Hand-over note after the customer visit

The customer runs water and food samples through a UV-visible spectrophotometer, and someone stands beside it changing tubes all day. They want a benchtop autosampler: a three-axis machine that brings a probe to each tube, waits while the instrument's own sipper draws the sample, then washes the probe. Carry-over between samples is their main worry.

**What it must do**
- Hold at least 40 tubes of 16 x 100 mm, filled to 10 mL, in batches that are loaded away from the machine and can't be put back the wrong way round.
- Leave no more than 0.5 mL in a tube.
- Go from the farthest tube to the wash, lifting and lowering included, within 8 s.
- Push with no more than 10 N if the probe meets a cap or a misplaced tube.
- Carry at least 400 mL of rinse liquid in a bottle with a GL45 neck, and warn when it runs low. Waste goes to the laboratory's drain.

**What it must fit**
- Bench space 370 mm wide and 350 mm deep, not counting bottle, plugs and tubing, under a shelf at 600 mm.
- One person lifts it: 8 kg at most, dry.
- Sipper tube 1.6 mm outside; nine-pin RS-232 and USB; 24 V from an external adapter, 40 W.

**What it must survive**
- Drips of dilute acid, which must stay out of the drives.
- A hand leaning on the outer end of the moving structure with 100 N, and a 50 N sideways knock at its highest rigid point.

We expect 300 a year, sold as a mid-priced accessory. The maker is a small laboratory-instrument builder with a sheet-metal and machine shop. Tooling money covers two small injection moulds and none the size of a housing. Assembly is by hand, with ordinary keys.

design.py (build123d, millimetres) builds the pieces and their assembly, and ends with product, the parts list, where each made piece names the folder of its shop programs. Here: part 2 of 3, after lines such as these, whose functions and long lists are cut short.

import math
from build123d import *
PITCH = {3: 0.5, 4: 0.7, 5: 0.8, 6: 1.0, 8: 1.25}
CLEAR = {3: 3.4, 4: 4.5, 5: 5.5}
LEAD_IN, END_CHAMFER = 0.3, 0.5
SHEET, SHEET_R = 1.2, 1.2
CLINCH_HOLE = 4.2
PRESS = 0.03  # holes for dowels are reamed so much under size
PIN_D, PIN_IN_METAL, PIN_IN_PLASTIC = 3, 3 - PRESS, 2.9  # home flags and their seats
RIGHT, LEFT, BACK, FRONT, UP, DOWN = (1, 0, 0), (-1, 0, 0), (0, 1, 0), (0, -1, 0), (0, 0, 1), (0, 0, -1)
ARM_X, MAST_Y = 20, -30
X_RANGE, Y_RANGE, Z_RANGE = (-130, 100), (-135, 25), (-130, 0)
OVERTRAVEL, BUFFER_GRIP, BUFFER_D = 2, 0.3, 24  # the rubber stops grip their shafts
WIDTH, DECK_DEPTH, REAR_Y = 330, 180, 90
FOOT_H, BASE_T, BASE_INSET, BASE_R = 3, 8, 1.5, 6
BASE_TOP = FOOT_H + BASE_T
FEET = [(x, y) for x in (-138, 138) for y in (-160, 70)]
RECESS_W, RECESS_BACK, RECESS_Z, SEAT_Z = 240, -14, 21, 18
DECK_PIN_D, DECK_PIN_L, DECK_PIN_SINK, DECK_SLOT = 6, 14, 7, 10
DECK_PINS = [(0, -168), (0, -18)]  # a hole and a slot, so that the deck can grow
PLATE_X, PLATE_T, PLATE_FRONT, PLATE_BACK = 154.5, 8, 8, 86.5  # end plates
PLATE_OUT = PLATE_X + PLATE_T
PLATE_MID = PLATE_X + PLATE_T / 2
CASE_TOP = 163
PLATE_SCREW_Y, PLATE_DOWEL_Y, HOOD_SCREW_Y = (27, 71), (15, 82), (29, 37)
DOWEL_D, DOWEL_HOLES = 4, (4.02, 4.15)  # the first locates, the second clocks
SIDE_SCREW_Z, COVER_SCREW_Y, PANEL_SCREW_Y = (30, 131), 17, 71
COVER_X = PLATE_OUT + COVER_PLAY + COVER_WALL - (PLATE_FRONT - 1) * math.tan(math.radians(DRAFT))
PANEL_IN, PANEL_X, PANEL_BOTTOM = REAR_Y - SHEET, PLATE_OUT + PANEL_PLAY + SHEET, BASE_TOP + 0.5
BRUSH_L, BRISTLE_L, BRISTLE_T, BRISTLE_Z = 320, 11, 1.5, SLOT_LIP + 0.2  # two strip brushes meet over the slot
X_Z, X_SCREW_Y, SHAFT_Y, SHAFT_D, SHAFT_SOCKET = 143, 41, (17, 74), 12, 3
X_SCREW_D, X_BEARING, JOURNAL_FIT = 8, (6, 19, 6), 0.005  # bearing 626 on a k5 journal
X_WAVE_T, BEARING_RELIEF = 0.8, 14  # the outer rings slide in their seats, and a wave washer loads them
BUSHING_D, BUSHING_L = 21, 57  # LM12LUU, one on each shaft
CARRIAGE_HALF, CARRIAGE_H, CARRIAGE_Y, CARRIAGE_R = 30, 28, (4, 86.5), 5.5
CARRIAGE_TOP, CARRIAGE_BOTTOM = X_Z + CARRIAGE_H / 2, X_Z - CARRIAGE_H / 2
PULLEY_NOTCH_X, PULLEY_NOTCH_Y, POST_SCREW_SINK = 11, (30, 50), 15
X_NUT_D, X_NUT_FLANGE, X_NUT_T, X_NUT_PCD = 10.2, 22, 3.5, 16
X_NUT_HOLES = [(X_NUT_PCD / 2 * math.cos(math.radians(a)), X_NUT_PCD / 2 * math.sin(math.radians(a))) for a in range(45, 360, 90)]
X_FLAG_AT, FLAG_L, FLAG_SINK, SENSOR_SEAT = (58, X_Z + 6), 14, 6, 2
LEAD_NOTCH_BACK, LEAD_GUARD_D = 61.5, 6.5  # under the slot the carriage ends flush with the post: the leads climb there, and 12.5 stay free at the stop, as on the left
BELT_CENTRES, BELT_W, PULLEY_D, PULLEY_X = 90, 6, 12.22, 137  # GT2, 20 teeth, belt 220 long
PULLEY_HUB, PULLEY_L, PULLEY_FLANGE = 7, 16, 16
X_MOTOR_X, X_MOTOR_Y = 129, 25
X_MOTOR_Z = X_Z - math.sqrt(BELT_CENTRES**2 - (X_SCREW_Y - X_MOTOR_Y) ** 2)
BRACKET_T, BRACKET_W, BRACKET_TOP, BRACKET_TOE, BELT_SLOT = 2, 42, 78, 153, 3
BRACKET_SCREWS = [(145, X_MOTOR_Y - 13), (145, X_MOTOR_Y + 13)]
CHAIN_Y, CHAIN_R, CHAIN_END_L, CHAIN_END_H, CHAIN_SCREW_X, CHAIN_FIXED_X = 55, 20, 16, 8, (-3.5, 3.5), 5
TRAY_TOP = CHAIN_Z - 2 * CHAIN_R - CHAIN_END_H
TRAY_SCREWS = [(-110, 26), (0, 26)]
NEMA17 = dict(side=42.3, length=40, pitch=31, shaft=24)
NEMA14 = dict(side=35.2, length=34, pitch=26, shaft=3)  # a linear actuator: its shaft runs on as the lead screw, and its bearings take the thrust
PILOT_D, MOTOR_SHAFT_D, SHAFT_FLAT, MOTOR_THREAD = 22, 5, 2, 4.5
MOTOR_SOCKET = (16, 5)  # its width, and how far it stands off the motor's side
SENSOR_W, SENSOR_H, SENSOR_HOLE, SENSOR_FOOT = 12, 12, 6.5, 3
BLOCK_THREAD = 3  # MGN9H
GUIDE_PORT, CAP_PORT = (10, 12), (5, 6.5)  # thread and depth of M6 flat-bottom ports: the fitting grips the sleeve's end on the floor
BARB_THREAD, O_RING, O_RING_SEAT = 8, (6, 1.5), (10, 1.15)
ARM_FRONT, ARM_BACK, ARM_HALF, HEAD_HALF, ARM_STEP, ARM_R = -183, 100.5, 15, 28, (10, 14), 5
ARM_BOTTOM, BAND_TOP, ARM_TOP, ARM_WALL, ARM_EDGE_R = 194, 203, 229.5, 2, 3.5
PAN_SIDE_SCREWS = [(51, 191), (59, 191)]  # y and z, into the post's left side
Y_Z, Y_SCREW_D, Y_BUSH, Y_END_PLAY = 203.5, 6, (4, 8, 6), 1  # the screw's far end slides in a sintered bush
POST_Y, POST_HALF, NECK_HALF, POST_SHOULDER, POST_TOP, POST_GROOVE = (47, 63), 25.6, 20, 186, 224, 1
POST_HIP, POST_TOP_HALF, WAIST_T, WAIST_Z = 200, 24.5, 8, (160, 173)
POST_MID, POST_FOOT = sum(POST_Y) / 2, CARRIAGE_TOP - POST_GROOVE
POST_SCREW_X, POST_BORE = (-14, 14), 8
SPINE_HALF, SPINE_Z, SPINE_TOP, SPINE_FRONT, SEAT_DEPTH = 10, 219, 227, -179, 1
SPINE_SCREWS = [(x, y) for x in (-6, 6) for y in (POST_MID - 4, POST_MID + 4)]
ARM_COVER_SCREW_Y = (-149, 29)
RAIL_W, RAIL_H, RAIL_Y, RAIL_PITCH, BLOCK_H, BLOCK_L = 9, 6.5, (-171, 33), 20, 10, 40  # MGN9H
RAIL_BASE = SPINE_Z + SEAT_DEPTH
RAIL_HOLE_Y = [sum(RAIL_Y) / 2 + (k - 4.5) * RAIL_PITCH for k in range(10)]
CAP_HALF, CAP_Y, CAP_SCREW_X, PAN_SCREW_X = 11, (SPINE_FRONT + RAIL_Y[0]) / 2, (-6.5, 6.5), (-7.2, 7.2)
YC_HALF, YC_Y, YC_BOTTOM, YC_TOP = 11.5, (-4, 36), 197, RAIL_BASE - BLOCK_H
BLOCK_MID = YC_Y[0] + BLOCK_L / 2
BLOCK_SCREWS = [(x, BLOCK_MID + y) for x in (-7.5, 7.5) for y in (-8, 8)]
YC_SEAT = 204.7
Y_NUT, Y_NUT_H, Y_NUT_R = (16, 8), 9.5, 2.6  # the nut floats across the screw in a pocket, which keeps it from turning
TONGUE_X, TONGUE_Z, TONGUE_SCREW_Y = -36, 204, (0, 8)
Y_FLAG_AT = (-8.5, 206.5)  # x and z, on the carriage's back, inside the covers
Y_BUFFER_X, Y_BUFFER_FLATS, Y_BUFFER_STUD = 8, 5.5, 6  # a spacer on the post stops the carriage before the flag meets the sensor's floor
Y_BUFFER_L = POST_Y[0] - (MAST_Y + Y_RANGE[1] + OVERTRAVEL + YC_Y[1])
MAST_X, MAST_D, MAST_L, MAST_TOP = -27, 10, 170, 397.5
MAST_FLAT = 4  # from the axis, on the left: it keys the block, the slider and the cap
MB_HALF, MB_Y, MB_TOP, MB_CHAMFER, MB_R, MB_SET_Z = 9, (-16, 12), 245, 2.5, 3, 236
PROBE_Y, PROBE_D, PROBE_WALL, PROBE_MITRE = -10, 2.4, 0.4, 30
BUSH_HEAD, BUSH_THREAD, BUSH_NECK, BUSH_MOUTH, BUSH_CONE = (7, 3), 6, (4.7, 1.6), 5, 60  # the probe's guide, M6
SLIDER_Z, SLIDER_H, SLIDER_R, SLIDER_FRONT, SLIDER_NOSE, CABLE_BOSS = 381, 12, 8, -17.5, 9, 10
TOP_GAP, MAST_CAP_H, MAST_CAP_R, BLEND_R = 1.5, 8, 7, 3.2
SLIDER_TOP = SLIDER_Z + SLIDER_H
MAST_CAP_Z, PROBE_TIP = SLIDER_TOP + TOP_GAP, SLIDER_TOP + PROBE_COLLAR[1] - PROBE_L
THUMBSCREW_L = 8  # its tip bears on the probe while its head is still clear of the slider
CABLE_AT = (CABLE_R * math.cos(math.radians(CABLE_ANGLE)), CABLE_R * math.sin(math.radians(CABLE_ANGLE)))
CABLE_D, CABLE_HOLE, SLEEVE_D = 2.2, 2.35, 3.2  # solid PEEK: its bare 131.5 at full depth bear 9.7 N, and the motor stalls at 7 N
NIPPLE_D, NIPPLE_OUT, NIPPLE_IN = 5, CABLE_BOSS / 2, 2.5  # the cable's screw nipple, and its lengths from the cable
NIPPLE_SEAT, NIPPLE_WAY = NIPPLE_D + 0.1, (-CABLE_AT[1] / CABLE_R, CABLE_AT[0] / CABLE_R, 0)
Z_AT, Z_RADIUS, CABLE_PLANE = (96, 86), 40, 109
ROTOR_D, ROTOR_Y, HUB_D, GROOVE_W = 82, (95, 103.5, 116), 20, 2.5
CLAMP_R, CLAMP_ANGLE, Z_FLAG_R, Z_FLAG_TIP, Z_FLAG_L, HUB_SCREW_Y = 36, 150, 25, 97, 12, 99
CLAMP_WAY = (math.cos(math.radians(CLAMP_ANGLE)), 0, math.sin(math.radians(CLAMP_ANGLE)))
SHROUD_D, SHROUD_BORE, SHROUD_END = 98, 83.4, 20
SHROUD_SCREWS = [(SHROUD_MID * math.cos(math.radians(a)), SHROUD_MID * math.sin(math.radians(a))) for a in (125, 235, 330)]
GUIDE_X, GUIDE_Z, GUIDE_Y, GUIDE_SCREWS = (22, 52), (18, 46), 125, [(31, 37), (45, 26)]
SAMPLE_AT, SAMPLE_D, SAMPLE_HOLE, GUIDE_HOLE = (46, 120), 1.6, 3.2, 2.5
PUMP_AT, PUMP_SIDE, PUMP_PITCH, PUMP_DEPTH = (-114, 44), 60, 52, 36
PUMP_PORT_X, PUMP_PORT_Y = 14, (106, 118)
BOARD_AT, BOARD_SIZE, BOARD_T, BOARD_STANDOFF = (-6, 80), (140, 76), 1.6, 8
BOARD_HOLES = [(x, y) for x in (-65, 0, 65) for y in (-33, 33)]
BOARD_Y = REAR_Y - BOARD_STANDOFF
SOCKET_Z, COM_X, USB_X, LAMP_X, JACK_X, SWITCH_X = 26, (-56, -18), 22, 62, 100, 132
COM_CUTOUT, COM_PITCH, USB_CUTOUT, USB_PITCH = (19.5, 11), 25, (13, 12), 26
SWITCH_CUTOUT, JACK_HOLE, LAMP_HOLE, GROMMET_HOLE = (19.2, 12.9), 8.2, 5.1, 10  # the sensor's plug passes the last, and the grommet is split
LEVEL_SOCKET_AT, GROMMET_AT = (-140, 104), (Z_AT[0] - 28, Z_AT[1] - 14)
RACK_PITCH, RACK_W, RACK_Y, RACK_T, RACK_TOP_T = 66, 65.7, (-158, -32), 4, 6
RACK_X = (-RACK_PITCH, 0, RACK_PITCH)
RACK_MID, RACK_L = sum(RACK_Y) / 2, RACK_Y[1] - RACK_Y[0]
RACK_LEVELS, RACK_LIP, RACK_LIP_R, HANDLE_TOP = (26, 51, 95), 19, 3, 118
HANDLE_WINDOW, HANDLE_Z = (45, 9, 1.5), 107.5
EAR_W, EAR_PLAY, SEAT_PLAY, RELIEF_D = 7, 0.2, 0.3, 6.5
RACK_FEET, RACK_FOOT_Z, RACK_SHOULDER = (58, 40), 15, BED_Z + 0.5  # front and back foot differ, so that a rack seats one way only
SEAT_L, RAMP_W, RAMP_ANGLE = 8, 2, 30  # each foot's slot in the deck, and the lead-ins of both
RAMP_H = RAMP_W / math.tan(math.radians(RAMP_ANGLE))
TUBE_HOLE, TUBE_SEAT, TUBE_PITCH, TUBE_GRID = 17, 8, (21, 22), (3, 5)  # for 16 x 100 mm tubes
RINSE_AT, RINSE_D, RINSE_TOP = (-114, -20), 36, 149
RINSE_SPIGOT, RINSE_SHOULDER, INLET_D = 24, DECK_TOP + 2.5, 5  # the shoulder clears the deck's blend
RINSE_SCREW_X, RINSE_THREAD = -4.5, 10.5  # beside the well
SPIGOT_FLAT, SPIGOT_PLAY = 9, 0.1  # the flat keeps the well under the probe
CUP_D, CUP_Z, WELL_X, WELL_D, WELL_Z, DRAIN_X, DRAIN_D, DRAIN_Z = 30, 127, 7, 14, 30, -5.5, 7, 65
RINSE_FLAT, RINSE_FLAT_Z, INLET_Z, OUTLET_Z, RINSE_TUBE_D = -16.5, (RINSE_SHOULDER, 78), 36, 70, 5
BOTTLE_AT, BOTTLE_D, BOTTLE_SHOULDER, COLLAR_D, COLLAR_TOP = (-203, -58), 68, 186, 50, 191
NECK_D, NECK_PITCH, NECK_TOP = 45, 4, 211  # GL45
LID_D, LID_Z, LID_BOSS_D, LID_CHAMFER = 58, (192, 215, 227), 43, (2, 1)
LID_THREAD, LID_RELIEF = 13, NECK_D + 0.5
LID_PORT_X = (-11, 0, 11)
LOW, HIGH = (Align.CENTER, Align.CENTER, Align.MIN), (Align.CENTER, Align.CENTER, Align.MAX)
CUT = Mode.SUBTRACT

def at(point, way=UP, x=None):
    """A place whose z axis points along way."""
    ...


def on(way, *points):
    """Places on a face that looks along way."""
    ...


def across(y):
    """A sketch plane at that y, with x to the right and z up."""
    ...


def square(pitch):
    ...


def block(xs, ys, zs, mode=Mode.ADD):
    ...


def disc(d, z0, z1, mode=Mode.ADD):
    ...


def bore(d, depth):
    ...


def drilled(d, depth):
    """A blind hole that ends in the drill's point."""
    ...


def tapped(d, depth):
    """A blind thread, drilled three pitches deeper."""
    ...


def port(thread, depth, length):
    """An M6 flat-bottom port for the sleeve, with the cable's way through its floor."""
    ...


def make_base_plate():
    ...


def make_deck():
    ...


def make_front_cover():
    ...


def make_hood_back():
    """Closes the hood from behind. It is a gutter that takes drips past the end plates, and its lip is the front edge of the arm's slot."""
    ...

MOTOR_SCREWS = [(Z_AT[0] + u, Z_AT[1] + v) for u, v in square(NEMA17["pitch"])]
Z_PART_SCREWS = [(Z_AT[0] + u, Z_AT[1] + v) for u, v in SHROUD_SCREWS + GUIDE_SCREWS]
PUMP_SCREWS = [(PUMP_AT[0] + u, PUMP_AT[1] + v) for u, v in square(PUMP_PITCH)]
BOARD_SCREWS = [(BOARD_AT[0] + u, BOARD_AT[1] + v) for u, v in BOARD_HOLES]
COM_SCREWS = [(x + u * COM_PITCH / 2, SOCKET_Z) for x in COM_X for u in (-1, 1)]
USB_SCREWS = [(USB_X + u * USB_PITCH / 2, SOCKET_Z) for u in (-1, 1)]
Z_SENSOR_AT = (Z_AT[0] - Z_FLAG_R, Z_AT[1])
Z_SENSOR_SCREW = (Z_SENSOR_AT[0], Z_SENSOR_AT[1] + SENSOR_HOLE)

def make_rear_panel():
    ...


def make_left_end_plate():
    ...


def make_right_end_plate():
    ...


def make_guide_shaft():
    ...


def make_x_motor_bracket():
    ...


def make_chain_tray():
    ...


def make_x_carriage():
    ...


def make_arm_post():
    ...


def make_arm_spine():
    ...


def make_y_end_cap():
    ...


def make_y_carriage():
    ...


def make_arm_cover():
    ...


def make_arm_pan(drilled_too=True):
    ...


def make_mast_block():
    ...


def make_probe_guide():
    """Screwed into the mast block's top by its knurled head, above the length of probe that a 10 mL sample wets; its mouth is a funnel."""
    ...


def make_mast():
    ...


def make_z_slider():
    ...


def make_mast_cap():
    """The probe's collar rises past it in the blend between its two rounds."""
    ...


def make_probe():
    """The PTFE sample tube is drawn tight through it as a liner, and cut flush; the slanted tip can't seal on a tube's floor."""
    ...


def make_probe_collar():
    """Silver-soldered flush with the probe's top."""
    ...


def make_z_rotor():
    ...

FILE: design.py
def make_rotor_shroud():
    """Keeps the cable in its groove when the rotor pushes."""
    with BuildPart() as p:
        with BuildSketch(across(REAR_Y)):
            Circle(SHROUD_D / 2)
            Circle(SHROUD_BORE / 2, mode=CUT)
            with Locations((SHROUD_END, 0)):
                Rectangle(SHROUD_D, SHROUD_D, align=Align.MIN, mode=CUT)
        extrude(amount=REAR_Y - ROTOR_Y[2])
        with on(FRONT, *[(x, REAR_Y, z) for x, z in SHROUD_SCREWS]):
            tapped(3, 8)
    return p.part


def make_cable_guide():
    """Holds the sleeve; the sample tube passes through it uncut, on its way to the sipper."""
    with BuildPart() as p:
        block(GUIDE_X, (REAR_Y, GUIDE_Y), GUIDE_Z)
        with on(BACK, (0, GUIDE_Y, 0)):
            bore(SHROUD_BORE, GUIDE_Y - REAR_Y)
        with on(FRONT, *[(x, REAR_Y, z) for x, z in GUIDE_SCREWS]):
            tapped(3, 8)
        with on(UP, (Z_RADIUS, CABLE_PLANE, GUIDE_Z[1])):
            port(*GUIDE_PORT, GUIDE_Z[1] - GUIDE_Z[0])
        with on(UP, (*SAMPLE_AT, GUIDE_Z[1])):
            bore(SAMPLE_HOLE, GUIDE_Z[1] - GUIDE_Z[0])
    return p.part


def make_main_board():
    with BuildPart() as p:
        with BuildSketch():
            RectangleRounded(*BOARD_SIZE, 2)
            with Locations(*BOARD_HOLES):
                Circle(1.6, mode=CUT)
        extrude(amount=BOARD_T)
    return p.part


# ================================================================ racks
def rack_plate(hole, lip=0):
    """A shelf with ears that sit in the walls' notches; a lip takes the place of the front ears."""
    with BuildSketch() as s:
        with Locations((0, -lip / 2)):
            Rectangle(RACK_W, RACK_L + lip)
        with Locations(*[(0, k * RACK_L / 2) for k in ((1,) if lip else (-1, 1))]):
            Rectangle(RACK_W - 2 * EAR_W, 2 * RACK_T, mode=CUT)
        if lip:
            fillet(s.vertices().group_by(Axis.Y)[0], 2)
        with GridLocations(*TUBE_PITCH, *TUBE_GRID):
            Circle(hole / 2, mode=CUT)
    return s.sketch


def rack_wall(top, foot_w):
    """An end wall, from its tapered foot up to that height above the bench."""
    foot = [(foot_w / 2 - RAMP_W, 0), (foot_w / 2, RAMP_H), (foot_w / 2, RACK_SHOULDER - RACK_FOOT_Z)]
    with BuildSketch() as s:
        with Locations((0, RACK_SHOULDER - RACK_FOOT_Z)):
            Rectangle(RACK_W, top - RACK_SHOULDER, align=(Align.CENTER, Align.MIN))
        Polygon(*foot, *[(-x, z) for x, z in foot[::-1]], align=None)
        if top == HANDLE_TOP:
            fillet(s.vertices().group_by(Axis.Y)[-1], 1)
            with Locations((0, HANDLE_Z - RACK_FOOT_Z)):
                RectangleRounded(*HANDLE_WINDOW, mode=CUT)
        for z, t in zip(RACK_LEVELS, (RACK_T, RACK_T, RACK_TOP_T)):
            if z < top:
                with Locations(*[(k * RACK_W / 2, z - RACK_FOOT_Z) for k in (-1, 1)]):
                    Rectangle(2 * (EAR_W + EAR_PLAY), t + EAR_PLAY, align=(Align.CENTER, Align.MIN), mode=CUT)
    return s.sketch


def plate_of(sketch, t):
    with BuildPart() as p:
        extrude(sketch, amount=t)
    return p.part


def make_rack_floor():
    return plate_of(rack_plate(TUBE_SEAT), RACK_T)


def make_rack_shelf():
    return plate_of(rack_plate(TUBE_HOLE), RACK_T)


def make_rack_front():
    return plate_of(rack_wall(RACK_LEVELS[2], RACK_FEET[0]), RACK_T)


def make_rack_back():
    return plate_of(rack_wall(HANDLE_TOP, RACK_FEET[1]), RACK_T)


def make_rack_top():
    outline, front = rack_plate(TUBE_HOLE, RACK_LIP), -RACK_L / 2 - RACK_LIP
    with BuildPart() as p:
        extrude(outline, amount=RACK_TOP_T)
        with BuildSketch(Plane.YZ):  # the rounded lip
            with Locations((front, RACK_TOP_T)):
                Rectangle(2 * RACK_LIP_R, 2 * RACK_LIP_R)
            with Locations((front + RACK_LIP_R, RACK_TOP_T - RACK_LIP_R)):
                Circle(RACK_LIP_R, mode=CUT)
        extrude(amount=RACK_W, both=True, mode=CUT)
    return p.part


# ================================================================ rinse
def make_rinse_station():
    """Rinse liquid rises in the well, spills into the cup and is drawn off through the drain."""
    with BuildPart() as p:
        disc(RINSE_SPIGOT, SEAT_Z, RINSE_SHOULDER)
        disc(RINSE_D, RINSE_SHOULDER, RINSE_TOP)
        chamfer(p.edges().group_by(Axis.Z)[0] + p.edges().group_by(Axis.Z)[-1], END_CHAMFER)
        block((-RINSE_D, RINSE_FLAT), (-RINSE_D, RINSE_D), RINSE_FLAT_Z, CUT)
        block((-RINSE_D, -SPIGOT_FLAT), (-RINSE_D, RINSE_D), (SEAT_Z, RINSE_SHOULDER), CUT)
        disc(CUP_D, CUP_Z, RINSE_TOP, CUT)
        with on(UP, (WELL_X, 0, CUP_Z)):
            drilled(WELL_D, CUP_Z - WELL_Z)
        with on(UP, (DRAIN_X, 0, CUP_Z)):
            drilled(DRAIN_D, CUP_Z - DRAIN_Z)
        with on(LEFT, *[(RINSE_FLAT, 0, z) for z in (INLET_Z, OUTLET_Z)]):
            bore(*O_RING_SEAT)
        with on(LEFT, (RINSE_FLAT, 0, INLET_Z)):
            bore(6, BARB_THREAD + 1.5)  # M6
            bore(INLET_D, WELL_X - RINSE_FLAT)
        with on(LEFT, (RINSE_FLAT, 0, OUTLET_Z)):
            bore(6, DRAIN_X - RINSE_FLAT)  # M6
        with on(DOWN, (RINSE_SCREW_X, 0, SEAT_Z)):
            tapped(4, RINSE_THREAD)
    return p.part


# ================================================================ bought parts
def hex_socket(key, top, depth):
    with BuildSketch(Plane.XY.offset(top)) as s:
        RegularPolygon(key / 2, 6, major_radius=False)
    return extrude(s.sketch, amount=-depth, mode=CUT)


def cap_screw(d, length):
    """ISO 4762."""
    with BuildPart() as p:
        disc(d, -length, 0)
        disc({3: 5.5, 4: 7}[d], 0, d)
        chamfer(p.edges().group_by(Axis.Z)[-1], 0.08 * d)
        hex_socket({3: 2.5, 4: 3}[d], d, 0.55 * d)
    return p.part


def button_screw(d, length):
    """ISO 7380."""
    with BuildPart() as p:
        with BuildSketch(Plane.XZ):
            with BuildLine():
                Polyline((0.4 * d, 0.55 * d), (0, 0.55 * d), (0, -length), (d / 2, -length), (d / 2, 0), (0.95 * d, 0), (0.95 * d, 0.08 * d))
                RadiusArc((0.4 * d, 0.55 * d), (0.95 * d, 0.08 * d), d)
            make_face()
        revolve()
        hex_socket({3: 2, 4: 2.5}[d], 0.55 * d, 0.35 * d)
    return p.part


def sunk_screw(d, length):
    """ISO 10642."""
    with BuildPart() as p:
        disc(d, -length, 0)
        Cone(d / 2, 1.12 * d, 0.62 * d, align=HIGH)
        hex_socket({3: 2, 4: 2.5, 5: 3}[d], 0, 0.4 * d)
    return p.part


def set_screw(length):
    """ISO 4026 M3."""
    with BuildPart() as p:
        disc(3, -length, 0)
        chamfer(p.edges().group_by(Axis.Z)[0], 0.36)
        hex_socket(1.5, 0, 1.5)
    return p.part


def thumbscrew(length, head, height):
    with BuildPart() as p:
        disc(3, -length, 0)
        disc(head, 0, height)
        chamfer(p.edges().group_by(Axis.Z)[-1], 0.5)
        with PolarLocations(head / 2 + 0.15, 18):
            Cylinder(0.45, height, align=LOW, mode=CUT)
    return p.part


def dowel(d, length):
    with BuildPart() as p:
        disc(d, 0, length)
        chamfer(p.edges().filter_by(GeomType.CIRCLE), 0.3)
    return p.part


def stepped(hole, *steps):
    """A round part: (diameter, from, to) for each step, with a hole through."""
    with BuildPart() as p:
        for step in steps:
            disc(*step)
        if hole:
            disc(hole, min(s[1] for s in steps), max(s[2] for s in steps), CUT)
    return p.part


def hex_part(flats, height, hole, *steps):
    with BuildPart() as p:
        with BuildSketch():
            RegularPolygon(flats / 2, 6, major_radius=False)
        extrude(amount=height)
        for step in steps:
            disc(*step)
        if hole:
            Cylinder(hole / 2, 60, mode=CUT)
    return p.part


def fitting(thread, depth, flats, head):
    """A tube nut with its ferrule on the sleeve, as it stands in a port whose mouth is at z = 0; head: from and to."""
    with BuildPart() as p:
        with BuildSketch(Plane.XY.offset(head[0])):
            RegularPolygon(flats / 2, 6, major_radius=False)
        extrude(amount=head[1] - head[0])
        disc(6, 1.5 - thread, head[0])
        disc(4.8, -depth, 0)
        disc(SLEEVE_D, -depth, head[1], CUT)
    return p.part


def cable_nipple():
    """Along z, with the cable's cross hole at z = 0 and the M3 set screw that clamps it above."""
    with BuildPart() as p:
        disc(NIPPLE_D, -NIPPLE_IN, NIPPLE_OUT)
        hex_socket(1.5, NIPPLE_OUT, 1.5)
        with on(RIGHT, (NIPPLE_D / 2, 0, 0)):
            bore(CABLE_HOLE, NIPPLE_D)
    return p.part


def o_ring():
    with BuildPart() as p:
        Torus(sum(O_RING) / 2, O_RING[1] / 2)
    return p.part


def bearing(d, outside, width):
    """Inner and outer ring."""
    split_d, band = d + 0.32 * (outside - d), (d + 0.32 * (outside - d) + 0.8, 0.4 * width, 0.6 * width)
    with BuildPart() as outer:
        disc(outside, 0, width)
        disc(split_d + 0.4, 0, width, CUT)
        disc(band[0] + 0.04, band[1] - 0.02, band[2] + 0.02, CUT)
    return stepped(d, (split_d, 0, width), band), outer.part


def foot():
    with BuildPart() as p:
        Cone(8.4, 10, FOOT_H, align=HIGH)
    return p.part


def stepper(side, length, pitch, shaft):
    """The case of a hybrid stepper; its socket looks along -y."""
    with BuildPart() as p:
        for z0, z1, corner in (-8, 0, 3), (8 - length, -8, 5), (-length, 8 - length, 3):
            with BuildSketch(Plane.XY.offset(z0)) as s:
                Rectangle(side, side)
                chamfer(s.vertices(), corner)
            extrude(amount=z1 - z0)
        disc(PILOT_D, 0, 2)
        block((-MOTOR_SOCKET[0] / 2, MOTOR_SOCKET[0] / 2), (-side / 2 - MOTOR_SOCKET[1], -side / 2), (1 - length, 8 - length))
        disc(MOTOR_SHAFT_D + 0.1, 2 - length, 2, CUT)
        disc(0.6 * side + 0.4, 7.9 - length, -7.9, CUT)
        with Locations(*square(pitch)):
            bore(3, MOTOR_THREAD)
    return p.part


def stepper_rotor(side, length, pitch, shaft):
    with BuildPart() as p:
        disc(MOTOR_SHAFT_D, 2.1 - length, shaft)
        disc(0.6 * side, 8 - length, -8)
        block((SHAFT_FLAT, 5), (-5, 5), (4, shaft), CUT)
    return p.part


def x_lead_screw():
    with BuildPart() as p:
        disc(X_SCREW_D, -PLATE_X, PLATE_X)  # a rolled thread, drawn plain
        Cylinder((X_BEARING[0] + JOURNAL_FIT) / 2, 2 * (PLATE_X + X_BEARING[2]))
        chamfer(p.edges().group_by(Axis.Z)[0] + p.edges().group_by(Axis.Z)[-1], 0.4)
        block((X_SCREW_D / 2 - 0.5, 5), (-5, 5), (PULLEY_X, PULLEY_X + PULLEY_HUB), CUT)
    return p.part


def x_nut():
    with BuildPart() as p:
        disc(X_NUT_FLANGE, 0, X_NUT_T)
        disc(X_NUT_D, -15, 0)
        disc(X_SCREW_D + 0.1, -15, X_NUT_T, CUT)
        with Locations(*[(u, v, X_NUT_T) for u, v in X_NUT_HOLES]):
            bore(3.5, X_NUT_T)
    return p.part


def y_lead_screw():
    """It is the motor's own shaft; z is the arm's y."""
    with BuildPart() as p:
        disc(Y_SCREW_D, RAIL_Y[0] + Y_END_PLAY, POST_Y[1] - NEMA14["shaft"])  # a rolled thread, drawn plain
        disc(MOTOR_SHAFT_D + 0.02, POST_Y[1] - NEMA14["shaft"], POST_Y[1] + NEMA14["length"] - 2.1)
        disc(Y_BUSH[0] - 0.02, SPINE_FRONT + 0.5, RAIL_Y[0] + Y_END_PLAY)
        chamfer(p.edges().group_by(Axis.Z)[0], END_CHAMFER)
    return p.part


def y_nut():
    with BuildPart() as p:
        with BuildSketch():
            RectangleRounded(*Y_NUT, Y_NUT_R)
        extrude(amount=Y_NUT_H / 2, both=True)
        with on(BACK, (0, Y_NUT[1] / 2, 0)):
            bore(Y_SCREW_D + 0.1, Y_NUT[1])
    return p.part


def pulley(hole):
    with BuildPart() as p:
        disc(PULLEY_FLANGE, 0, PULLEY_HUB + 1)
        with BuildSketch(Plane.XY.offset(PULLEY_HUB + 1)):
            Circle(PULLEY_D / 2)
            with PolarLocations(PULLEY_D / 2 - 0.2, 20):
                Circle(0.55, mode=CUT)
        extrude(amount=PULLEY_L - PULLEY_HUB - 2)
        disc(PULLEY_FLANGE, PULLEY_L - 1, PULLEY_L)
        disc(hole + 0.02, 0, PULLEY_L, CUT)
        with on(RIGHT, (PULLEY_FLANGE / 2, 0, PULLEY_HUB / 2)):
            bore(3, PULLEY_FLANGE / 2)
    return p.part


def belt():
    with BuildPart() as p:
        with BuildSketch():
            SlotCenterToCenter(BELT_CENTRES, PULLEY_D + 1.8)
            SlotCenterToCenter(BELT_CENTRES, PULLEY_D, mode=CUT)  # the toothed side, drawn plain
        extrude(amount=BELT_W)
    return p.part


def rail_section(play):
    with BuildSketch() as s:
        with Locations((0, -RAIL_H / 2)):
            Rectangle(RAIL_W + 2 * play, RAIL_H + 2 * play)
        with Locations(*[(k * RAIL_W / 2, 2 - RAIL_H) for k in (-1, 1)]):
            Circle(0.9 - play, mode=CUT)
    return s.sketch


def rail():
    section = across(RAIL_Y[0]) * rail_section(0)
    with BuildPart() as p:
        extrude(section, amount=RAIL_Y[1] - RAIL_Y[0], dir=BACK)
        with on(DOWN, *[(0, y, -RAIL_H) for y in RAIL_HOLE_Y]):
            bore(3.5, RAIL_H)
            bore(6, 3.5)
    return p.part


def rail_block():
    section = across(0) * rail_section(0.03)
    with BuildPart() as p:
        block((-10, 10), (YC_Y[0], YC_Y[0] + BLOCK_L), (-BLOCK_H, -2))
        extrude(section, amount=2 * BLOCK_L, both=True, mode=CUT)
        with on(DOWN, *[(x, y, -BLOCK_H) for x, y in BLOCK_SCREWS]):
            bore(3, BLOCK_THREAD + 0.5)
    return p.part


def home_sensor():
    """The flag passes along x, between the prongs; the foot lies toward +x."""
    with BuildPart() as p:
        block((-3, 3), (-SENSOR_W / 2, SENSOR_W / 2), (0, SENSOR_H))
        block((3, 10), (-SENSOR_W / 2, SENSOR_W / 2), (0, SENSOR_FOOT))
        block((-3, 3), (-2.5, 2.5), (5, SENSOR_H), CUT)
        with Locations((SENSOR_HOLE, 0, SENSOR_FOOT)):
            bore(3.2, SENSOR_FOOT)
    return p.part


def chain_end():
    with BuildPart() as p:
        block((-CHAIN_END_L / 2, CHAIN_END_L / 2), (-7.5, 7.5), (0, CHAIN_END_H + 5))
        block((-CHAIN_END_L, CHAIN_END_L), (-6, 6), (1.5, 2 * CHAIN_END_H), CUT)
        with Locations(*[(x, 0, 1.5) for x in CHAIN_SCREW_X]):
            bore(CLEAR[3], 1.5)
    return p.part


def strip_brush(side):
    """Its carrier is stuck down in front of the slot (side -1) or behind it, and its bristles reach the middle, y = 0."""
    root, low = side * BRISTLE_L, BRISTLE_Z - CASE_TOP
    left, right = ARM_X - NECK_HALF, ARM_X + NECK_HALF + LEAD_GUARD_D
    parted = [(left - 4, 0), (left, side * WAIST_T / 2), (right, side * WAIST_T / 2), (right + 4, 0)]
    with BuildPart() as p:
        for ys, zs in ((-2.5, 3), (0, 1)), ((2, 3), (0, low)), ((0, 3), (low - 0.6, low + BRISTLE_T + 0.6)):  # foot, web and the bristles' channel
            block((-BRUSH_L / 2, BRUSH_L / 2), [root + side * y for y in ys], zs)
        with BuildSketch(Plane.XY.offset(low)):  # the bristles are drawn as a sheet, parted by the post and the leads
            with Locations((0, root / 2)):
                Rectangle(BRUSH_L, BRISTLE_L)
            Polygon(*parted[::-side], align=None, mode=CUT)
        extrude(amount=BRISTLE_T)
    return p.part


def pump():
    """The head stands on z = 0 with its four barbs toward +y; the stepper lies below, with its socket toward -x."""
    side, length = NEMA17["side"], NEMA17["length"]
    with BuildPart() as p:
        with BuildSketch():
            RectangleRounded(PUMP_SIDE, PUMP_SIDE, 4)
        extrude(amount=3)
        with BuildSketch(Plane.XY.offset(3)):
            Circle(26)
            with Locations((0, 13)):
                RectangleRounded(42, 30, 2)
        extrude(amount=PUMP_DEPTH - 3)
        with BuildSketch() as s:
            Rectangle(side, side)
            chamfer(s.vertices(), 4)
        extrude(amount=-length)
        block((-side / 2 - MOTOR_SOCKET[1], -side / 2), (-MOTOR_SOCKET[0] / 2, MOTOR_SOCKET[0] / 2), (1 - length, 8 - length))
        with on(BACK, *[(k * PUMP_PORT_X, 28, y - REAR_Y) for k in (-1, 1) for y in PUMP_PORT_Y]):
            Cylinder(2, 8, align=LOW)
        disc(36, 8, PUMP_DEPTH - 2, CUT)
        disc(24, 8, PUMP_DEPTH, CUT)
        disc(MOTOR_SHAFT_D + 0.1, -30, 8, CUT)
        with Locations(*[(u, v, 3) for u, v in square(PUMP_PITCH)]):
            bore(CLEAR[3], 3)
    return p.part


def pump_rotor():
    with BuildPart() as p:
        disc(MOTOR_SHAFT_D, -29.9, PUMP_DEPTH - 2.1)
        disc(30, 8.1, 10)
        with Locations((0, 0, 10)), PolarLocations(11, 3):
            Cylinder(5, PUMP_DEPTH - 12.1, align=LOW)
    return p.part


def com_socket():
    """DE-9, behind the panel at z = 0."""
    with BuildPart() as p:
        with BuildSketch():
            RectangleRounded(30.8, 12.5, 1)
        extrude(amount=-5)
        block((-9.5, 9.5), (-5, 5), (-13, -5))
        with BuildSketch() as s:
            Trapezoid(18.6, 9, 80, rotation=180)
            fillet(s.vertices(), 2.5)
        extrude(amount=6)
        with Locations(*[(2.77 * (k - n / 2), y, 6) for n, y in ((4, 1.42), (3, -1.42)) for k in range(n + 1)]):
            bore(1.1, 5)
        with Locations((-COM_PITCH / 2, 0), (COM_PITCH / 2, 0)):
            bore(3, 5)
    return p.part


def usb_socket():
    with BuildPart() as p:
        with BuildSketch():
            SlotOverall(USB_PITCH + 9, 12)
        extrude(amount=-6)
        block((-8, 8), (-7, 7), (-18, 0))
        block((-6, 6), (-5.5, 5.5), (0, SHEET))
        block((-4.2, 4.2), (-3.9, 3.9), (-7, SHEET), CUT)
        block((-2.8, 2.8), (-1.6, 1.6), (-7, 0))
        with Locations((-USB_PITCH / 2, 0), (USB_PITCH / 2, 0)):
            bore(3, 6)
    return p.part


def rocker_switch():
    with BuildPart() as p:
        block((-9.5, 9.5), (-6.35, 6.35), (-11, 0))
        block((-10.5, 10.5), (-7.5, 7.5), (0, 2))
        for x in -3.5, 3.5:
            block((x - 0.4, x + 0.4), (-2.4, 2.4), (-17.1, -11))
        with BuildSketch(Plane.XZ):
            Polygon((-8.3, 2), (8.3, 2), (8.3, 5), (-8.3, 3), align=None)
        extrude(amount=5, both=True)
    return p.part


def power_jack():
    with BuildPart() as p:
        disc(10, 0, 2)
        disc(8, -8, 0)
        disc(6.5, -13, -8)
        disc(5.7, -7, 2, CUT)
        disc(2, -7, 1)
    return p.part


def lamp():
    with BuildPart() as p:
        disc(5, 1, 8.6)
        fillet(p.edges().group_by(Axis.Z)[-1], 2.4)
        disc(5.8, 0, 1)
        block((-1.5, 1.5), (-0.25, 0.25), (-4, 0))
    return p.part


def bottle():
    with BuildPart() as p:
        disc(BOTTLE_D, 0, BOTTLE_SHOULDER)
        fillet(p.edges().filter_by(GeomType.CIRCLE), 5)
        disc(COLLAR_D, BOTTLE_SHOULDER, COLLAR_TOP)
        disc(NECK_D, COLLAR_TOP, NECK_TOP)
        with BuildSketch(Plane.XZ) as s:
            with Locations((0, 1.2)):
                Rectangle(BOTTLE_D / 2 - 1.2, BOTTLE_SHOULDER - 2.4, align=Align.MIN)
            fillet(s.vertices().group_by(Axis.X)[-1], 3.8)
        revolve(mode=CUT)
        disc(NECK_D - 5, BOTTLE_SHOULDER - 2, NECK_TOP, CUT)
    return p.part


def bottle_cap():
    """A GL45 distributor cap; its ported insert, which stays still while the cap is turned, is drawn as one with it."""
    with BuildPart() as p:
        disc(LID_D, LID_Z[0], LID_Z[1])
        chamfer(p.edges().group_by(Axis.Z)[0], LID_CHAMFER[0])
        chamfer(p.edges().group_by(Axis.Z)[-1], LID_CHAMFER[1])
        disc(LID_BOSS_D, LID_Z[1], LID_Z[2])
        chamfer(p.edges().group_by(Axis.Z)[-1], LID_CHAMFER[1])
        disc(NECK_D, LID_Z[0], LID_Z[0] + LID_THREAD, CUT)  # GL45 to DIN 168
        disc(LID_RELIEF, LID_Z[0] + LID_THREAD, NECK_TOP, CUT)
        with on(UP, *[(x, 0, LID_Z[2]) for x in LID_PORT_X]):
            bore(8, LID_Z[2] - NECK_TOP)  # M8
    return p.part


# ================================================================ cable runs
def run(body, *points):
    """Points on one body, each with the direction that its neighbours give it."""
    pts = [Vector(p) for p in points]
    steps = [(b - a).normalized() for a, b in zip(pts, pts[1:])]
    ways = [steps[0], *((a + b).normalized() for a, b in zip(steps, steps[1:])), steps[-1]]
    return [[body, list(p), list(w)] for p, w in zip(pts, ways)]


def cable(d, finish, *parts):
    return {"d": d, "finish": finish, "through": [point for part in parts for point in part]}


def copies(name, count, first=1):
    return [f"{name}-{k}" for k in range(first, first + count)]


def put(names, way, travel=30):
    return {"put": [names] if isinstance(names, str) else names, "from": list(way), "travel": travel}


def group(name, *steps):
    return {"group": name, "steps": list(steps)}


def thread(male, d, start, end, pitch=None):
    return {"male": male, "d": d, "pitch": pitch or PITCH[d], "from": list(start), "to": list(end)}


if __name__ == "__main__":
    ARM = Location((ARM_X, 0, 0))
    SADDLE = Location((ARM_X, MAST_Y, 0))
    MAST = Location((ARM_X + MAST_X, MAST_Y, 0))
    ROTOR = Location((Z_AT[0], 0, Z_AT[1]))
    BOTTLE, RINSE = Location(BOTTLE_AT), Location(RINSE_AT)
    X_MOTOR = at((X_MOTOR_X, X_MOTOR_Y, X_MOTOR_Z), RIGHT, BACK)
    Y_MOTOR = ARM * at((0, POST_Y[1], Y_Z), FRONT, RIGHT)
    Z_MOTOR = at((Z_AT[0], PANEL_IN, Z_AT[1]), BACK, RIGHT)
    PUMP = at((PUMP_AT[0], REAR_Y, PUMP_AT[1]), BACK, LEFT)
    X_SCREW = at((0, X_SCREW_Y, X_Z), RIGHT, UP)
    Y_SCREW = ARM * at((0, 0, Y_Z), BACK, RIGHT)
    X_BEARINGS = [X_SCREW * Pos(Z=-PLATE_X - X_BEARING[2]), X_SCREW * Pos(Z=PLATE_X)]
    BELT = at((PULLEY_X + PULLEY_HUB + 1.5, (X_SCREW_Y + X_MOTOR_Y) / 2, (X_Z + X_MOTOR_Z) / 2), RIGHT, (0, X_SCREW_Y - X_MOTOR_Y, X_Z - X_MOTOR_Z))
    SIDES = [(-1, LEFT), (1, RIGHT)]
    COVER_SEAT, PAN_SEAT = COVER_X + 0.45, HEAD_HALF - 0.17  # on the drafted walls
    BUFFER_L = [PLATE_X - CARRIAGE_HALF - OVERTRAVEL - abs(ARM_X + end) for end in X_RANGE]
    CLAMP_AT = Vector(CLAMP_WAY) * CLAMP_R

    def outside(x, z, lift=0):
        return at((x, REAR_Y + lift, z), BACK, RIGHT)

    def inside(x, z, lift=0):
        return at((x, PANEL_IN - lift, z), FRONT, RIGHT)

    m3x6, m3x8, cap3x6, cap3x8, grub = button_screw(3, 6), button_screw(3, 8), cap_screw(3, 6), cap_screw(3, 8), set_screw(4)
    m4x8, m4x12, m4x16, cap3x20, cap4x20 = button_screw(4, 8), button_screw(4, 12), button_screw(4, 16), cap_screw(3, 20), cap_screw(4, 20)
    sunk3x8, sunk3x12, sunk5x12, m3x5, seal = sunk_screw(3, 8), sunk_screw(3, 12), sunk_screw(5, 12), button_screw(3, 5), o_ring()
    clinch, standoff = stepped(3, (CLINCH_HOLE, -0.9, 0), (6.3, 0, 1.5)), stepped(3, (CLINCH_HOLE, 0, BOARD_STANDOFF))
    big_motor, big_rotor, sensor, end_link = stepper(**NEMA17), stepper_rotor(**NEMA17), home_sensor(), chain_end()
    inner_ring, outer_ring, bushing = *bearing(*X_BEARING), stepped(SHAFT_D + 0.03, (BUSHING_D, -BUSHING_L / 2, BUSHING_L / 2))
    shaft, rubber_foot, plate_dowel, deck_pin, flag = make_guide_shaft(), foot(), dowel(DOWEL_D, 16), dowel(DECK_PIN_D, DECK_PIN_L), dowel(PIN_D, FLAG_L)
    rack_top, rack_shelf, rack_floor, rack_front, rack_back = make_rack_top(), make_rack_shelf(), make_rack_floor(), make_rack_front(), make_rack_back()

    barb, gland = hex_part(11, 4, 2.4, (6, -BARB_THREAD, 0), (3.8, 4, 12)), hex_part(9, 4, RINSE_TUBE_D, (8, -8, 0), (7.5, 4, 11))
    de9, jack_post, panel_nut = com_socket(), hex_part(4.8, 5, 0, (3, -5, 0)), hex_part(13, 4, 8)

    assembly = Compound(children=[
        Location() * make_base_plate(),  # Base plate-1
        *[Location((x, y, FOOT_H)) * rubber_foot for x, y in FEET],  # Foot
        *[Location((x, y, FOOT_H)) * deck_pin for x, y in DECK_PINS],  # Deck pin
        *[Location((-PLATE_MID, y, FOOT_H)) * plate_dowel for y in PLATE_DOWEL_Y],  # Plate dowel
        Location() * make_deck(),  # Deck-1
        Location((-PLATE_X, 0, 0)) * make_left_end_plate(),  # Left end plate-1
        Location((PLATE_X, 0, 0)) * make_right_end_plate(),  # Right end plate-1
        *[at((k * PLATE_MID, y, FOOT_H), DOWN) * m4x16 for k, _ in SIDES for y in PLATE_SCREW_Y],  # End plate screw
        Location() * make_front_cover(),  # Front cover-1
        *[at((k * COVER_SEAT, COVER_SCREW_Y, z), way) * m3x8 for k, way in SIDES for z in SIDE_SCREW_Z],  # Cover screw
        Location() * make_hood_back(),  # Hood back-1
        *[at((k * PLATE_MID, y, CASE_TOP)) * m3x6 for k, _ in SIDES for y in HOOD_SCREW_Y],  # Hood screw
        Location() * make_rear_panel(),  # Rear panel-1
        *[at((k * PANEL_X, PANEL_SCREW_Y, z), way) * m3x8 for k, way in SIDES for z in SIDE_SCREW_Z],  # Panel screw
        Location((0, POST_MID, CASE_TOP)) * strip_brush(-1),  # Front brush-1
        Location((0, POST_MID, CASE_TOP)) * strip_brush(1),  # Rear brush-1
        # X drive
        *[at((0, y, X_Z), RIGHT) * shaft for y in SHAFT_Y],  # Guide shaft
        *[at((k * PLATE_OUT, y, X_Z), way) * sunk5x12 for k, way in SIDES for y in SHAFT_Y],  # Shaft screw
        at((-PLATE_X, SHAFT_Y[0], X_Z), RIGHT) * stepped(SHAFT_D - BUFFER_GRIP, (BUFFER_D, 0, BUFFER_L[0])),  # Left buffer-1
        at((PLATE_X, SHAFT_Y[0], X_Z), LEFT) * stepped(SHAFT_D - BUFFER_GRIP, (BUFFER_D, 0, BUFFER_L[1])),  # Right buffer-1
        X_SCREW * x_lead_screw(),  # X lead screw-1
        *[place * inner_ring for place in X_BEARINGS],  # X bearing inner ring
        *[place * outer_ring for place in X_BEARINGS],  # X bearing outer ring
        X_BEARINGS[0] * stepped(14.5, (18.6, -X_WAVE_T, 0)),  # X wave washer-1
        X_SCREW * Pos(Z=PULLEY_X) * pulley(X_SCREW_D),  # Screw pulley-1
        X_MOTOR * Pos(Z=PULLEY_X - X_MOTOR_X) * pulley(MOTOR_SHAFT_D),  # Motor pulley-1
        at((PULLEY_X + PULLEY_HUB / 2, X_SCREW_Y, X_Z + X_SCREW_D / 2 + 3.5), UP) * grub,  # Pulley set screw, thread lock-1
        at((PULLEY_X + PULLEY_HUB / 2, X_MOTOR_Y + SHAFT_FLAT + 4, X_MOTOR_Z), BACK) * grub,  # Pulley set screw, thread lock-2
        BELT * belt(),  # X belt-1
        Location() * make_x_motor_bracket(),  # X motor bracket-1
        *[at((x, y, BASE_TOP + BRACKET_T)) * m4x8 for x, y in BRACKET_SCREWS],  # Bracket screw
        X_MOTOR * big_motor,  # X motor-1
        X_MOTOR * big_rotor,  # X motor rotor-1
        *[X_MOTOR * Pos(u, v, BRACKET_T) * cap3x6 for u, v in square(NEMA17["pitch"])],  # X motor screw, thread lock
        at((-PLATE_X - SENSOR_SEAT, *X_FLAG_AT), RIGHT, UP) * sensor,  # Home sensor-1
        at((SENSOR_FOOT - PLATE_X - SENSOR_SEAT, X_FLAG_AT[0], X_FLAG_AT[1] + SENSOR_HOLE), RIGHT) * m3x8,  # Sensor screw-1
        Location() * make_chain_tray(),  # Chain tray-1
        *[at((x, y, BASE_TOP + SHEET)) * m4x8 for x, y in TRAY_SCREWS],  # Tray screw
        *[at((CHAIN_FIXED_X + x, CHAIN_Y, TRAY_TOP - SHEET), DOWN) * clinch for x in CHAIN_SCREW_X],  # Tray nut
        Location((CHAIN_FIXED_X, CHAIN_Y, TRAY_TOP)) * end_link,  # Chain end-1
        *[at((CHAIN_FIXED_X + x, CHAIN_Y, TRAY_TOP + 1.5)) * m3x6 for x in CHAIN_SCREW_X],  # Chain screw
        # carriage and arm
        ARM * make_x_carriage(),  # X carriage-1
        *[ARM * at((0, y, X_Z), RIGHT) * bushing for y in SHAFT_Y],  # Linear bushing
        *[ARM * at((0, y, X_Z + BUSHING_D / 2 + 4)) * grub for y in SHAFT_Y],  # Bushing set screw, thread lock
        ARM * at((-CARRIAGE_HALF, X_SCREW_Y, X_Z), LEFT, BACK) * x_nut(),  # X nut-1
        *[ARM * at((-CARRIAGE_HALF - X_NUT_T, X_SCREW_Y + u, X_Z + v), LEFT) * cap3x8 for u, v in X_NUT_HOLES],  # X nut screw, thread lock
        ARM * at((FLAG_SINK - CARRIAGE_HALF, *X_FLAG_AT), LEFT) * flag,  # X home flag-1
        ARM * at((0, CHAIN_Y, CARRIAGE_BOTTOM), DOWN, RIGHT) * end_link,  # Chain end-2
        *[ARM * at((x, CHAIN_Y, CARRIAGE_BOTTOM - 1.5), DOWN) * m3x6 for x in CHAIN_SCREW_X],  # Chain screw
        ARM * make_arm_post(),  # Arm post-1
        *[ARM * at((x, POST_MID, CARRIAGE_BOTTOM + POST_SCREW_SINK), DOWN) * cap4x20 for x in POST_SCREW_X],  # Post screw
        Y_MOTOR * stepper(**NEMA14),  # Y motor-1
        Y_MOTOR * stepped(MOTOR_SHAFT_D, (0.6 * NEMA14["side"], 8 - NEMA14["length"], -8)),  # Y motor rotor-1
        *[Y_MOTOR * Pos(u, v, POST_Y[1] - POST_Y[0]) * cap3x20 for u, v in square(NEMA14["pitch"])],  # Y motor screw, thread lock
        ARM * at((Y_FLAG_AT[0], POST_Y[0], Y_FLAG_AT[1]), FRONT, LEFT) * sensor,  # Home sensor-2
        ARM * at((Y_FLAG_AT[0] - SENSOR_HOLE, POST_Y[0] - SENSOR_FOOT, Y_FLAG_AT[1]), FRONT) * m3x8,  # Sensor screw-2
        ARM * make_arm_spine(),  # Arm spine-1
        *[ARM * at((x, y, SPINE_TOP)) * sunk3x12 for x, y in SPINE_SCREWS],  # Spine screw
        ARM * Pos(Z=RAIL_BASE) * rail(),  # Y rail-1
        *[ARM * at((0, y, RAIL_BASE - 3), DOWN) * cap3x8 for y in RAIL_HOLE_Y],  # Rail screw, thread lock
        ARM * at((Y_BUFFER_X, POST_Y[0], Y_Z), FRONT, UP) * hex_part(Y_BUFFER_FLATS, Y_BUFFER_L, 0, (3, -Y_BUFFER_STUD, 0)),  # Y buffer-1
        Y_SCREW * y_lead_screw(),  # Y lead screw-1
        ARM * make_y_end_cap(),  # Y end cap-1
        *[ARM * at((x, CAP_Y, SPINE_TOP)) * sunk3x12 for x in CAP_SCREW_X],  # End cap screw
        Y_SCREW * Pos(Z=CAP_Y) * stepped(Y_BUSH[0] + 0.02, (Y_BUSH[1] + PRESS, -Y_BUSH[2] / 2, Y_BUSH[2] / 2)),  # Y bush-1
        ARM * make_arm_cover(),  # Arm cover-1
        *[ARM * at((0, y, ARM_TOP)) * sunk3x8 for y in ARM_COVER_SCREW_Y],  # Arm cover screw
        ARM * make_arm_pan(),  # Arm pan-1
        *[ARM * at((x, CAP_Y, ARM_BOTTOM), DOWN) * m3x6 for x in PAN_SCREW_X],  # Pan screw
        *[ARM * at((-PAN_SEAT, y, z), LEFT) * m3x6 for y, z in PAN_SIDE_SCREWS],  # Pan side screw
        # Y carriage and mast
        SADDLE * Pos(Z=RAIL_BASE) * rail_block(),  # Y rail block-1
        SADDLE * make_y_carriage(),  # Y carriage-1
        *[SADDLE * at((x, y, YC_SEAT), DOWN) * cap3x8 for x, y in BLOCK_SCREWS],  # Rail block screw, thread lock
        SADDLE * Pos(0, BLOCK_MID, Y_Z) * y_nut(),  # Y nut-1
        MAST * make_mast_block(),  # Mast block-1
        *[MAST * at((0, y, TONGUE_Z), DOWN) * m4x12 for y in TONGUE_SCREW_Y],  # Mast block screw
        SADDLE * at((Y_FLAG_AT[0], YC_Y[1] - FLAG_SINK, Y_FLAG_AT[1]), BACK) * flag,  # Y home flag-1
        MAST * Pos(0, PROBE_Y, MB_TOP) * make_probe_guide(),  # Probe guide-1
        MAST * Pos(Z=MAST_TOP) * make_mast(),  # Mast-1
        MAST * at((-MAST_FLAT - 4, 0, MB_SET_Z), LEFT) * grub,  # Mast set screw, thread lock-1
        MAST * stepped(MAST_D - BUFFER_GRIP, (MAST_D + 2, MB_TOP, SLIDER_Z + Z_RANGE[0] - OVERTRAVEL)),  # Z buffer-1
        MAST * Pos(Z=MAST_CAP_Z) * make_mast_cap(),  # Mast cap-1
        MAST * Pos(Z=MAST_CAP_Z + MAST_CAP_H) * sunk3x12,  # Mast cap screw-1
        MAST * Pos(*CABLE_AT, MAST_CAP_Z + MAST_CAP_H) * fitting(*CAP_PORT, 7, (0.5, 3)),  # Mast sleeve nut-1
        MAST * Pos(Z=SLIDER_Z) * make_z_slider(),  # Z slider-1
        MAST * at((*CABLE_AT, SLIDER_Z + SLIDER_H / 2), NIPPLE_WAY, UP) * cable_nipple(),  # Cable nipple-1
        MAST * Pos(0, PROBE_Y, PROBE_TIP) * make_probe(),  # Probe-1
        MAST * Pos(0, PROBE_Y, SLIDER_TOP) * make_probe_collar(),  # Probe collar-1
        MAST * at((0, PROBE_Y - PROBE_D / 2 - THUMBSCREW_L, SLIDER_Z + SLIDER_H / 2), FRONT) * thumbscrew(THUMBSCREW_L, 9, 4),  # Probe thumbscrew-1
        # on the rear panel
        Z_MOTOR * Rot(Z=-90) * big_motor,  # Z motor-1
        Z_MOTOR * big_rotor,  # Z motor rotor-1
        *[outside(x, z) * m3x5 for x, z in MOTOR_SCREWS],  # Z motor screw, thread lock
        ROTOR * make_z_rotor(),  # Z rotor-1
        ROTOR * at((SHAFT_FLAT + 8, HUB_SCREW_Y, 0), RIGHT) * set_screw(8),  # Rotor set screw-1
        ROTOR * at((-Z_FLAG_R, Z_FLAG_TIP, 0), BACK) * dowel(PIN_D, Z_FLAG_L),  # Z home flag-1
        ROTOR * at(CLAMP_AT + (0, CABLE_PLANE + CABLE_D / 2 + THUMBSCREW_L, 0), BACK) * thumbscrew(THUMBSCREW_L, 12, 4),  # Cable thumbscrew-1
        ROTOR * make_rotor_shroud(),  # Rotor shroud-1
        ROTOR * make_cable_guide(),  # Cable guide-1
        *[inside(x, z) * m3x8 for x, z in Z_PART_SCREWS],  # Shroud screw
        ROTOR * Pos(Z_RADIUS, CABLE_PLANE, GUIDE_Z[1]) * fitting(*GUIDE_PORT, 8, (1.5, 8.5)),  # Sleeve nut-1
        at((Z_SENSOR_AT[0], REAR_Y, Z_SENSOR_AT[1]), BACK, UP) * sensor,  # Home sensor-3
        outside(*Z_SENSOR_SCREW, SENSOR_FOOT) * m3x8,  # Sensor screw-3
        outside(*GROMMET_AT) * stepped(3, (GROMMET_HOLE + 3, 0, 1.5), (GROMMET_HOLE, -SHEET, 0), (GROMMET_HOLE + 3, -SHEET - 1.5, -SHEET)),  # Grommet-1
        *[inside(x, z) * clinch for x, z in PUMP_SCREWS + [Z_SENSOR_SCREW]],  # Panel nut
        PUMP * pump(),  # Rinse pump-1
        PUMP * pump_rotor(),  # Rinse pump rotor-1
        *[outside(x, z, 3) * m3x8 for x, z in PUMP_SCREWS],  # Pump screw
        *[inside(x, z, -SHEET) * standoff for x, z in BOARD_SCREWS],  # Board standoff
        at((BOARD_AT[0], BOARD_Y, BOARD_AT[1]), FRONT, RIGHT) * make_main_board(),  # Main board-1
        *[at((x, BOARD_Y - BOARD_T, z), FRONT) * m3x6 for x, z in BOARD_SCREWS],  # Board screw
        *[outside(x, SOCKET_Z, -SHEET) * de9 for x in COM_X],  # Serial socket
        *[outside(x, z) * jack_post for x, z in COM_SCREWS],  # Jack post
        outside(USB_X, SOCKET_Z, -SHEET) * usb_socket(),  # USB socket-1
        *[outside(x, z) * m3x6 for x, z in USB_SCREWS],  # USB screw
        outside(SWITCH_X, SOCKET_Z) * rocker_switch(),  # Power switch-1
        outside(JACK_X, SOCKET_Z) * power_jack(),  # Power jack-1
        outside(*LEVEL_SOCKET_AT) * stepped(0, (8, -10, 0), (11, 0, 2), (9.5, 2, 14)),  # Level socket-1
        *[inside(x, z) * panel_nut for x, z in ((JACK_X, SOCKET_Z), LEVEL_SOCKET_AT)],  # Socket nut
        outside(LAMP_X, SOCKET_Z, -SHEET - 1) * lamp(),  # Power lamp-1
        # racks and rinse
        *[Location((x, RACK_MID, RACK_LEVELS[0])) * rack_floor for x in RACK_X],  # Rack floor
        *[Location((x, RACK_MID, RACK_LEVELS[1])) * rack_shelf for x in RACK_X],  # Rack shelf
        *[Location((x, RACK_MID, RACK_LEVELS[2])) * rack_top for x in RACK_X],  # Rack top
        *[at((x, RACK_Y[0] + RACK_T, RACK_FOOT_Z), FRONT, RIGHT) * rack_front for x in RACK_X],  # Rack front
        *[at((x, RACK_Y[1], RACK_FOOT_Z), FRONT, RIGHT) * rack_back for x in RACK_X],  # Rack back
        RINSE * make_rinse_station(),  # Rinse station-1
        RINSE * at((RINSE_SCREW_X, 0, BASE_TOP), DOWN) * sunk_screw(4, 16),  # Rinse station screw-1
        *[RINSE * at((RINSE_FLAT + O_RING_SEAT[1] / 2, 0, z), LEFT) * seal for z in (INLET_Z, OUTLET_Z)],  # Barb O-ring
        *[RINSE * at((RINSE_FLAT, 0, z), LEFT) * barb for z in (INLET_Z, OUTLET_Z)],  # Hose barb
        BOTTLE * bottle(),  # Rinse bottle-1
        BOTTLE * bottle_cap(),  # Bottle cap-1
        *[BOTTLE * Pos(x, 0, LID_Z[2]) * gland for x in LID_PORT_X[::2]],  # Tube gland
        BOTTLE * Pos(Z=NECK_TOP) * stepped(0, (8, -185, 15), (12, -3, 0), (13, -178, -152)),  # Level switch-1
    ])

    def made(name, material, finish, **more):
        return {name: {"folder": name.lower().replace(" ", "_"), "material": material, "finish": finish, **more}}

    def bought(what, *names, **more):
        return {name: {"bought": what, **more} for name in names}

    def motor(what, name, grams, size):
        holes = [thread(False, 3, (u, v, 0), (u, v, -MOTOR_THREAD)) for u, v in square(size["pitch"])]
        return bought(what, name, finish="black paint", material="steel", grams=0.8 * grams, threads=holes) | bought(what, name + " rotor", finish="steel", material="steel", grams=0.2 * grams)

    ALU, STEEL, POM = "aluminium 6061-T6", "steel DC01", "acetal (POM)"
    WHITE, SHELL, DARK, BLACK, BEIGE = "#f1f1f1 plastic", "#dcdde2 plastic", "#15152b paint", "black plastic", "#c4b99c plastic"
    ANODISED = "#101014 anodised aluminium"
    X_SCREW_SET, RAIL_SET = f"lead screw 8 x 10 with acetal flange nut, ends turned, shoulders {2 * PLATE_X:g} +-0.1 apart", "profile rail MGN9 with MGN9H block"
    Y_ACTUATOR = "stepper motor NEMA 14, 35 x 34, 24 V 0.8 A 0.18 N m, bearings for 220 N of thrust, with integral lead screw 6 x 10 and acetal block nut"
    PUMP_UNIT = "two-channel peristaltic pump with NEMA 17 stepper motor 24 V 1.0 A 0.4 N m"  # feed tube of 2.4 bore, drain tube of 3.2, so that the cup can't fill
    pieces = {
        **made("Base plate", "aluminium 5052-H32", "#101014 paint"), **made("Deck", "PP", SHELL), **made("Front cover", "ABS", SHELL),
        **made("Hood back", STEEL, "#dcdde2 paint"), **made("Rear panel", STEEL, DARK),
        **made("Left end plate", ALU, ANODISED), **made("Right end plate", ALU, ANODISED),
        **made("Guide shaft", "hardened shaft steel", "steel"), **made("X motor bracket", STEEL, "zinc steel"), **made("Chain tray", STEEL, "zinc steel"),
        **made("X carriage", ALU, ANODISED), **made("Arm post", ALU, ANODISED),
        **made("Arm spine", ALU, "aluminium"), **made("Y end cap", ALU, "aluminium"), **made("Y carriage", ALU, ANODISED),
        **made("Arm cover", "ABS", SHELL), **made("Arm pan", "ABS", "#0f78d8 plastic"),
        **made("Mast block", ALU, ANODISED), **made("Probe guide", "PTFE", WHITE, threads=[thread(True, 6, (0, 0, -BUSH_NECK[1]), (0, 0, -BUSH_THREAD))]),
        **made("Mast", ALU, "#55506a anodised aluminium"), **made("Z slider", POM, BEIGE), **made("Mast cap", POM, BEIGE),
        **made("Probe", "stainless steel 316", "stainless steel"), **made("Probe collar", "stainless steel 316", "stainless steel"),
        **made("Z rotor", POM, BLACK), **made("Rotor shroud", POM, BLACK), **made("Cable guide", POM, BLACK), **made("Main board", "FR4", "green plastic"),
        **made("Rack floor", "PP", WHITE), **made("Rack shelf", "PP", WHITE), **made("Rack top", "PP", WHITE), **made("Rack front", "PP", WHITE), **made("Rack back", "PP", WHITE),
        **made("Rinse station", "PP", WHITE),
        **bought("ISO7380 M3x6", "Hood screw", "Chain screw", "Pan screw", "Pan side screw", "Board screw", "USB screw"), **bought("ISO7380 M3x5", "Z motor screw, thread lock"),
        **bought("ISO7380 M3x8", "Sensor screw", "Shroud screw", "Pump screw"), **bought("ISO7380 M3x8", "Cover screw", "Panel screw", finish="blackened steel"),
        **bought("ISO7380 M4x8", "Bracket screw", "Tray screw"), **bought("ISO7380 M4x12", "Mast block screw"), **bought("ISO7380 M4x16", "End plate screw"),
        **bought("ISO4762 M3x6", "X motor screw, thread lock"), **bought("ISO4762 M3x8", "X nut screw, thread lock", "Rail screw, thread lock", "Rail block screw, thread lock"),
        **bought("ISO4762 M3x20", "Y motor screw, thread lock"), **bought("ISO4762 M4x20", "Post screw"),
        **bought("ISO10642 M3x8", "Arm cover screw"), **bought("ISO10642 M3x12", "Spine screw", "End cap screw", "Mast cap screw"),
        **bought("ISO10642 M4x16", "Rinse station screw"), **bought("ISO10642 M5x12", "Shaft screw"), **bought("ORING 6x1.5", "Barb O-ring", material="rubber EPDM"),
        **bought("ISO4026 M3x4", "Pulley set screw, thread lock", "Bushing set screw, thread lock", "Mast set screw, thread lock"), **bought("ISO4026 M3x8", "Rotor set screw"),
        **bought("knurled pin 3 x 12", "Z home flag", material="steel", finish="steel"),
        **bought("ISO2338 3x14", "X home flag", "Y home flag"), **bought("ISO2338 4x16", "Plate dowel"), **bought("ISO2338 6x14", "Deck pin"),
        **bought("CLINCH M3", "Tray nut", "Panel nut"), **bought("STANDOFF M3x8", "Board standoff"), **bought("ISO4035 M8x1", "Socket nut"), **bought("FOOT 20x3", "Foot"),
        **bought("BEARING 626", "X bearing inner ring", "X bearing outer ring"), **bought("sintered bronze bush ISO 2795, 4 x 8 x 6", "Y bush", material="sintered bronze", finish="brass"),
        **bought("SWITCH rocker", "Power switch"), **bought("JACK 5.5x2.1", "Power jack"), **bought("LED 5", "Power lamp", finish="green plastic"),
        **bought("wave washer for bearing 626, 1.6 mm free height, 30 N at 0.8 mm", "X wave washer", material="spring steel", finish="steel"),
        **bought("linear ball bushing LM12LUU", "Linear bushing", material="steel", finish="steel", grams=80),
        **bought(f"polyurethane buffer ring {SHAFT_D} x {BUFFER_D} x {BUFFER_L[0]}, 90 Shore A", "Left buffer", material="TPU", finish="black rubber"),
        **bought(f"rubber buffer ring {SHAFT_D} x {BUFFER_D} x {BUFFER_L[1]}", "Right buffer", material="rubber", finish="black rubber"),
        **bought("rubber buffer sleeve 10 x 12 x 4", "Z buffer", material="rubber", finish="#3c3a48 rubber"),
        **bought(f"nylon hex spacer {Y_BUFFER_L} long with M3 stud", "Y buffer", material="PA6", finish=BLACK, threads=[thread(True, 3, (0, 0, 0), (0, 0, -Y_BUFFER_STUD))]),
        **bought(X_SCREW_SET, "X lead screw", material="stainless steel", finish="stainless steel", grams=110), **bought(X_SCREW_SET, "X nut", material=POM, finish=BLACK, grams=3),
        **bought(Y_ACTUATOR, "Y lead screw", material="stainless steel", finish="stainless steel", grams=45), **bought(Y_ACTUATOR, "Y nut", material=POM, finish=BLACK, grams=1.5),
        **bought(RAIL_SET, "Y rail", material="stainless steel", finish="stainless steel", grams=77),
        **bought(RAIL_SET, "Y rail block", material="stainless steel", finish="stainless steel", grams=26, threads=[thread(False, 3, (x, y, -BLOCK_H), (x, y, BLOCK_THREAD - BLOCK_H)) for x, y in BLOCK_SCREWS]),
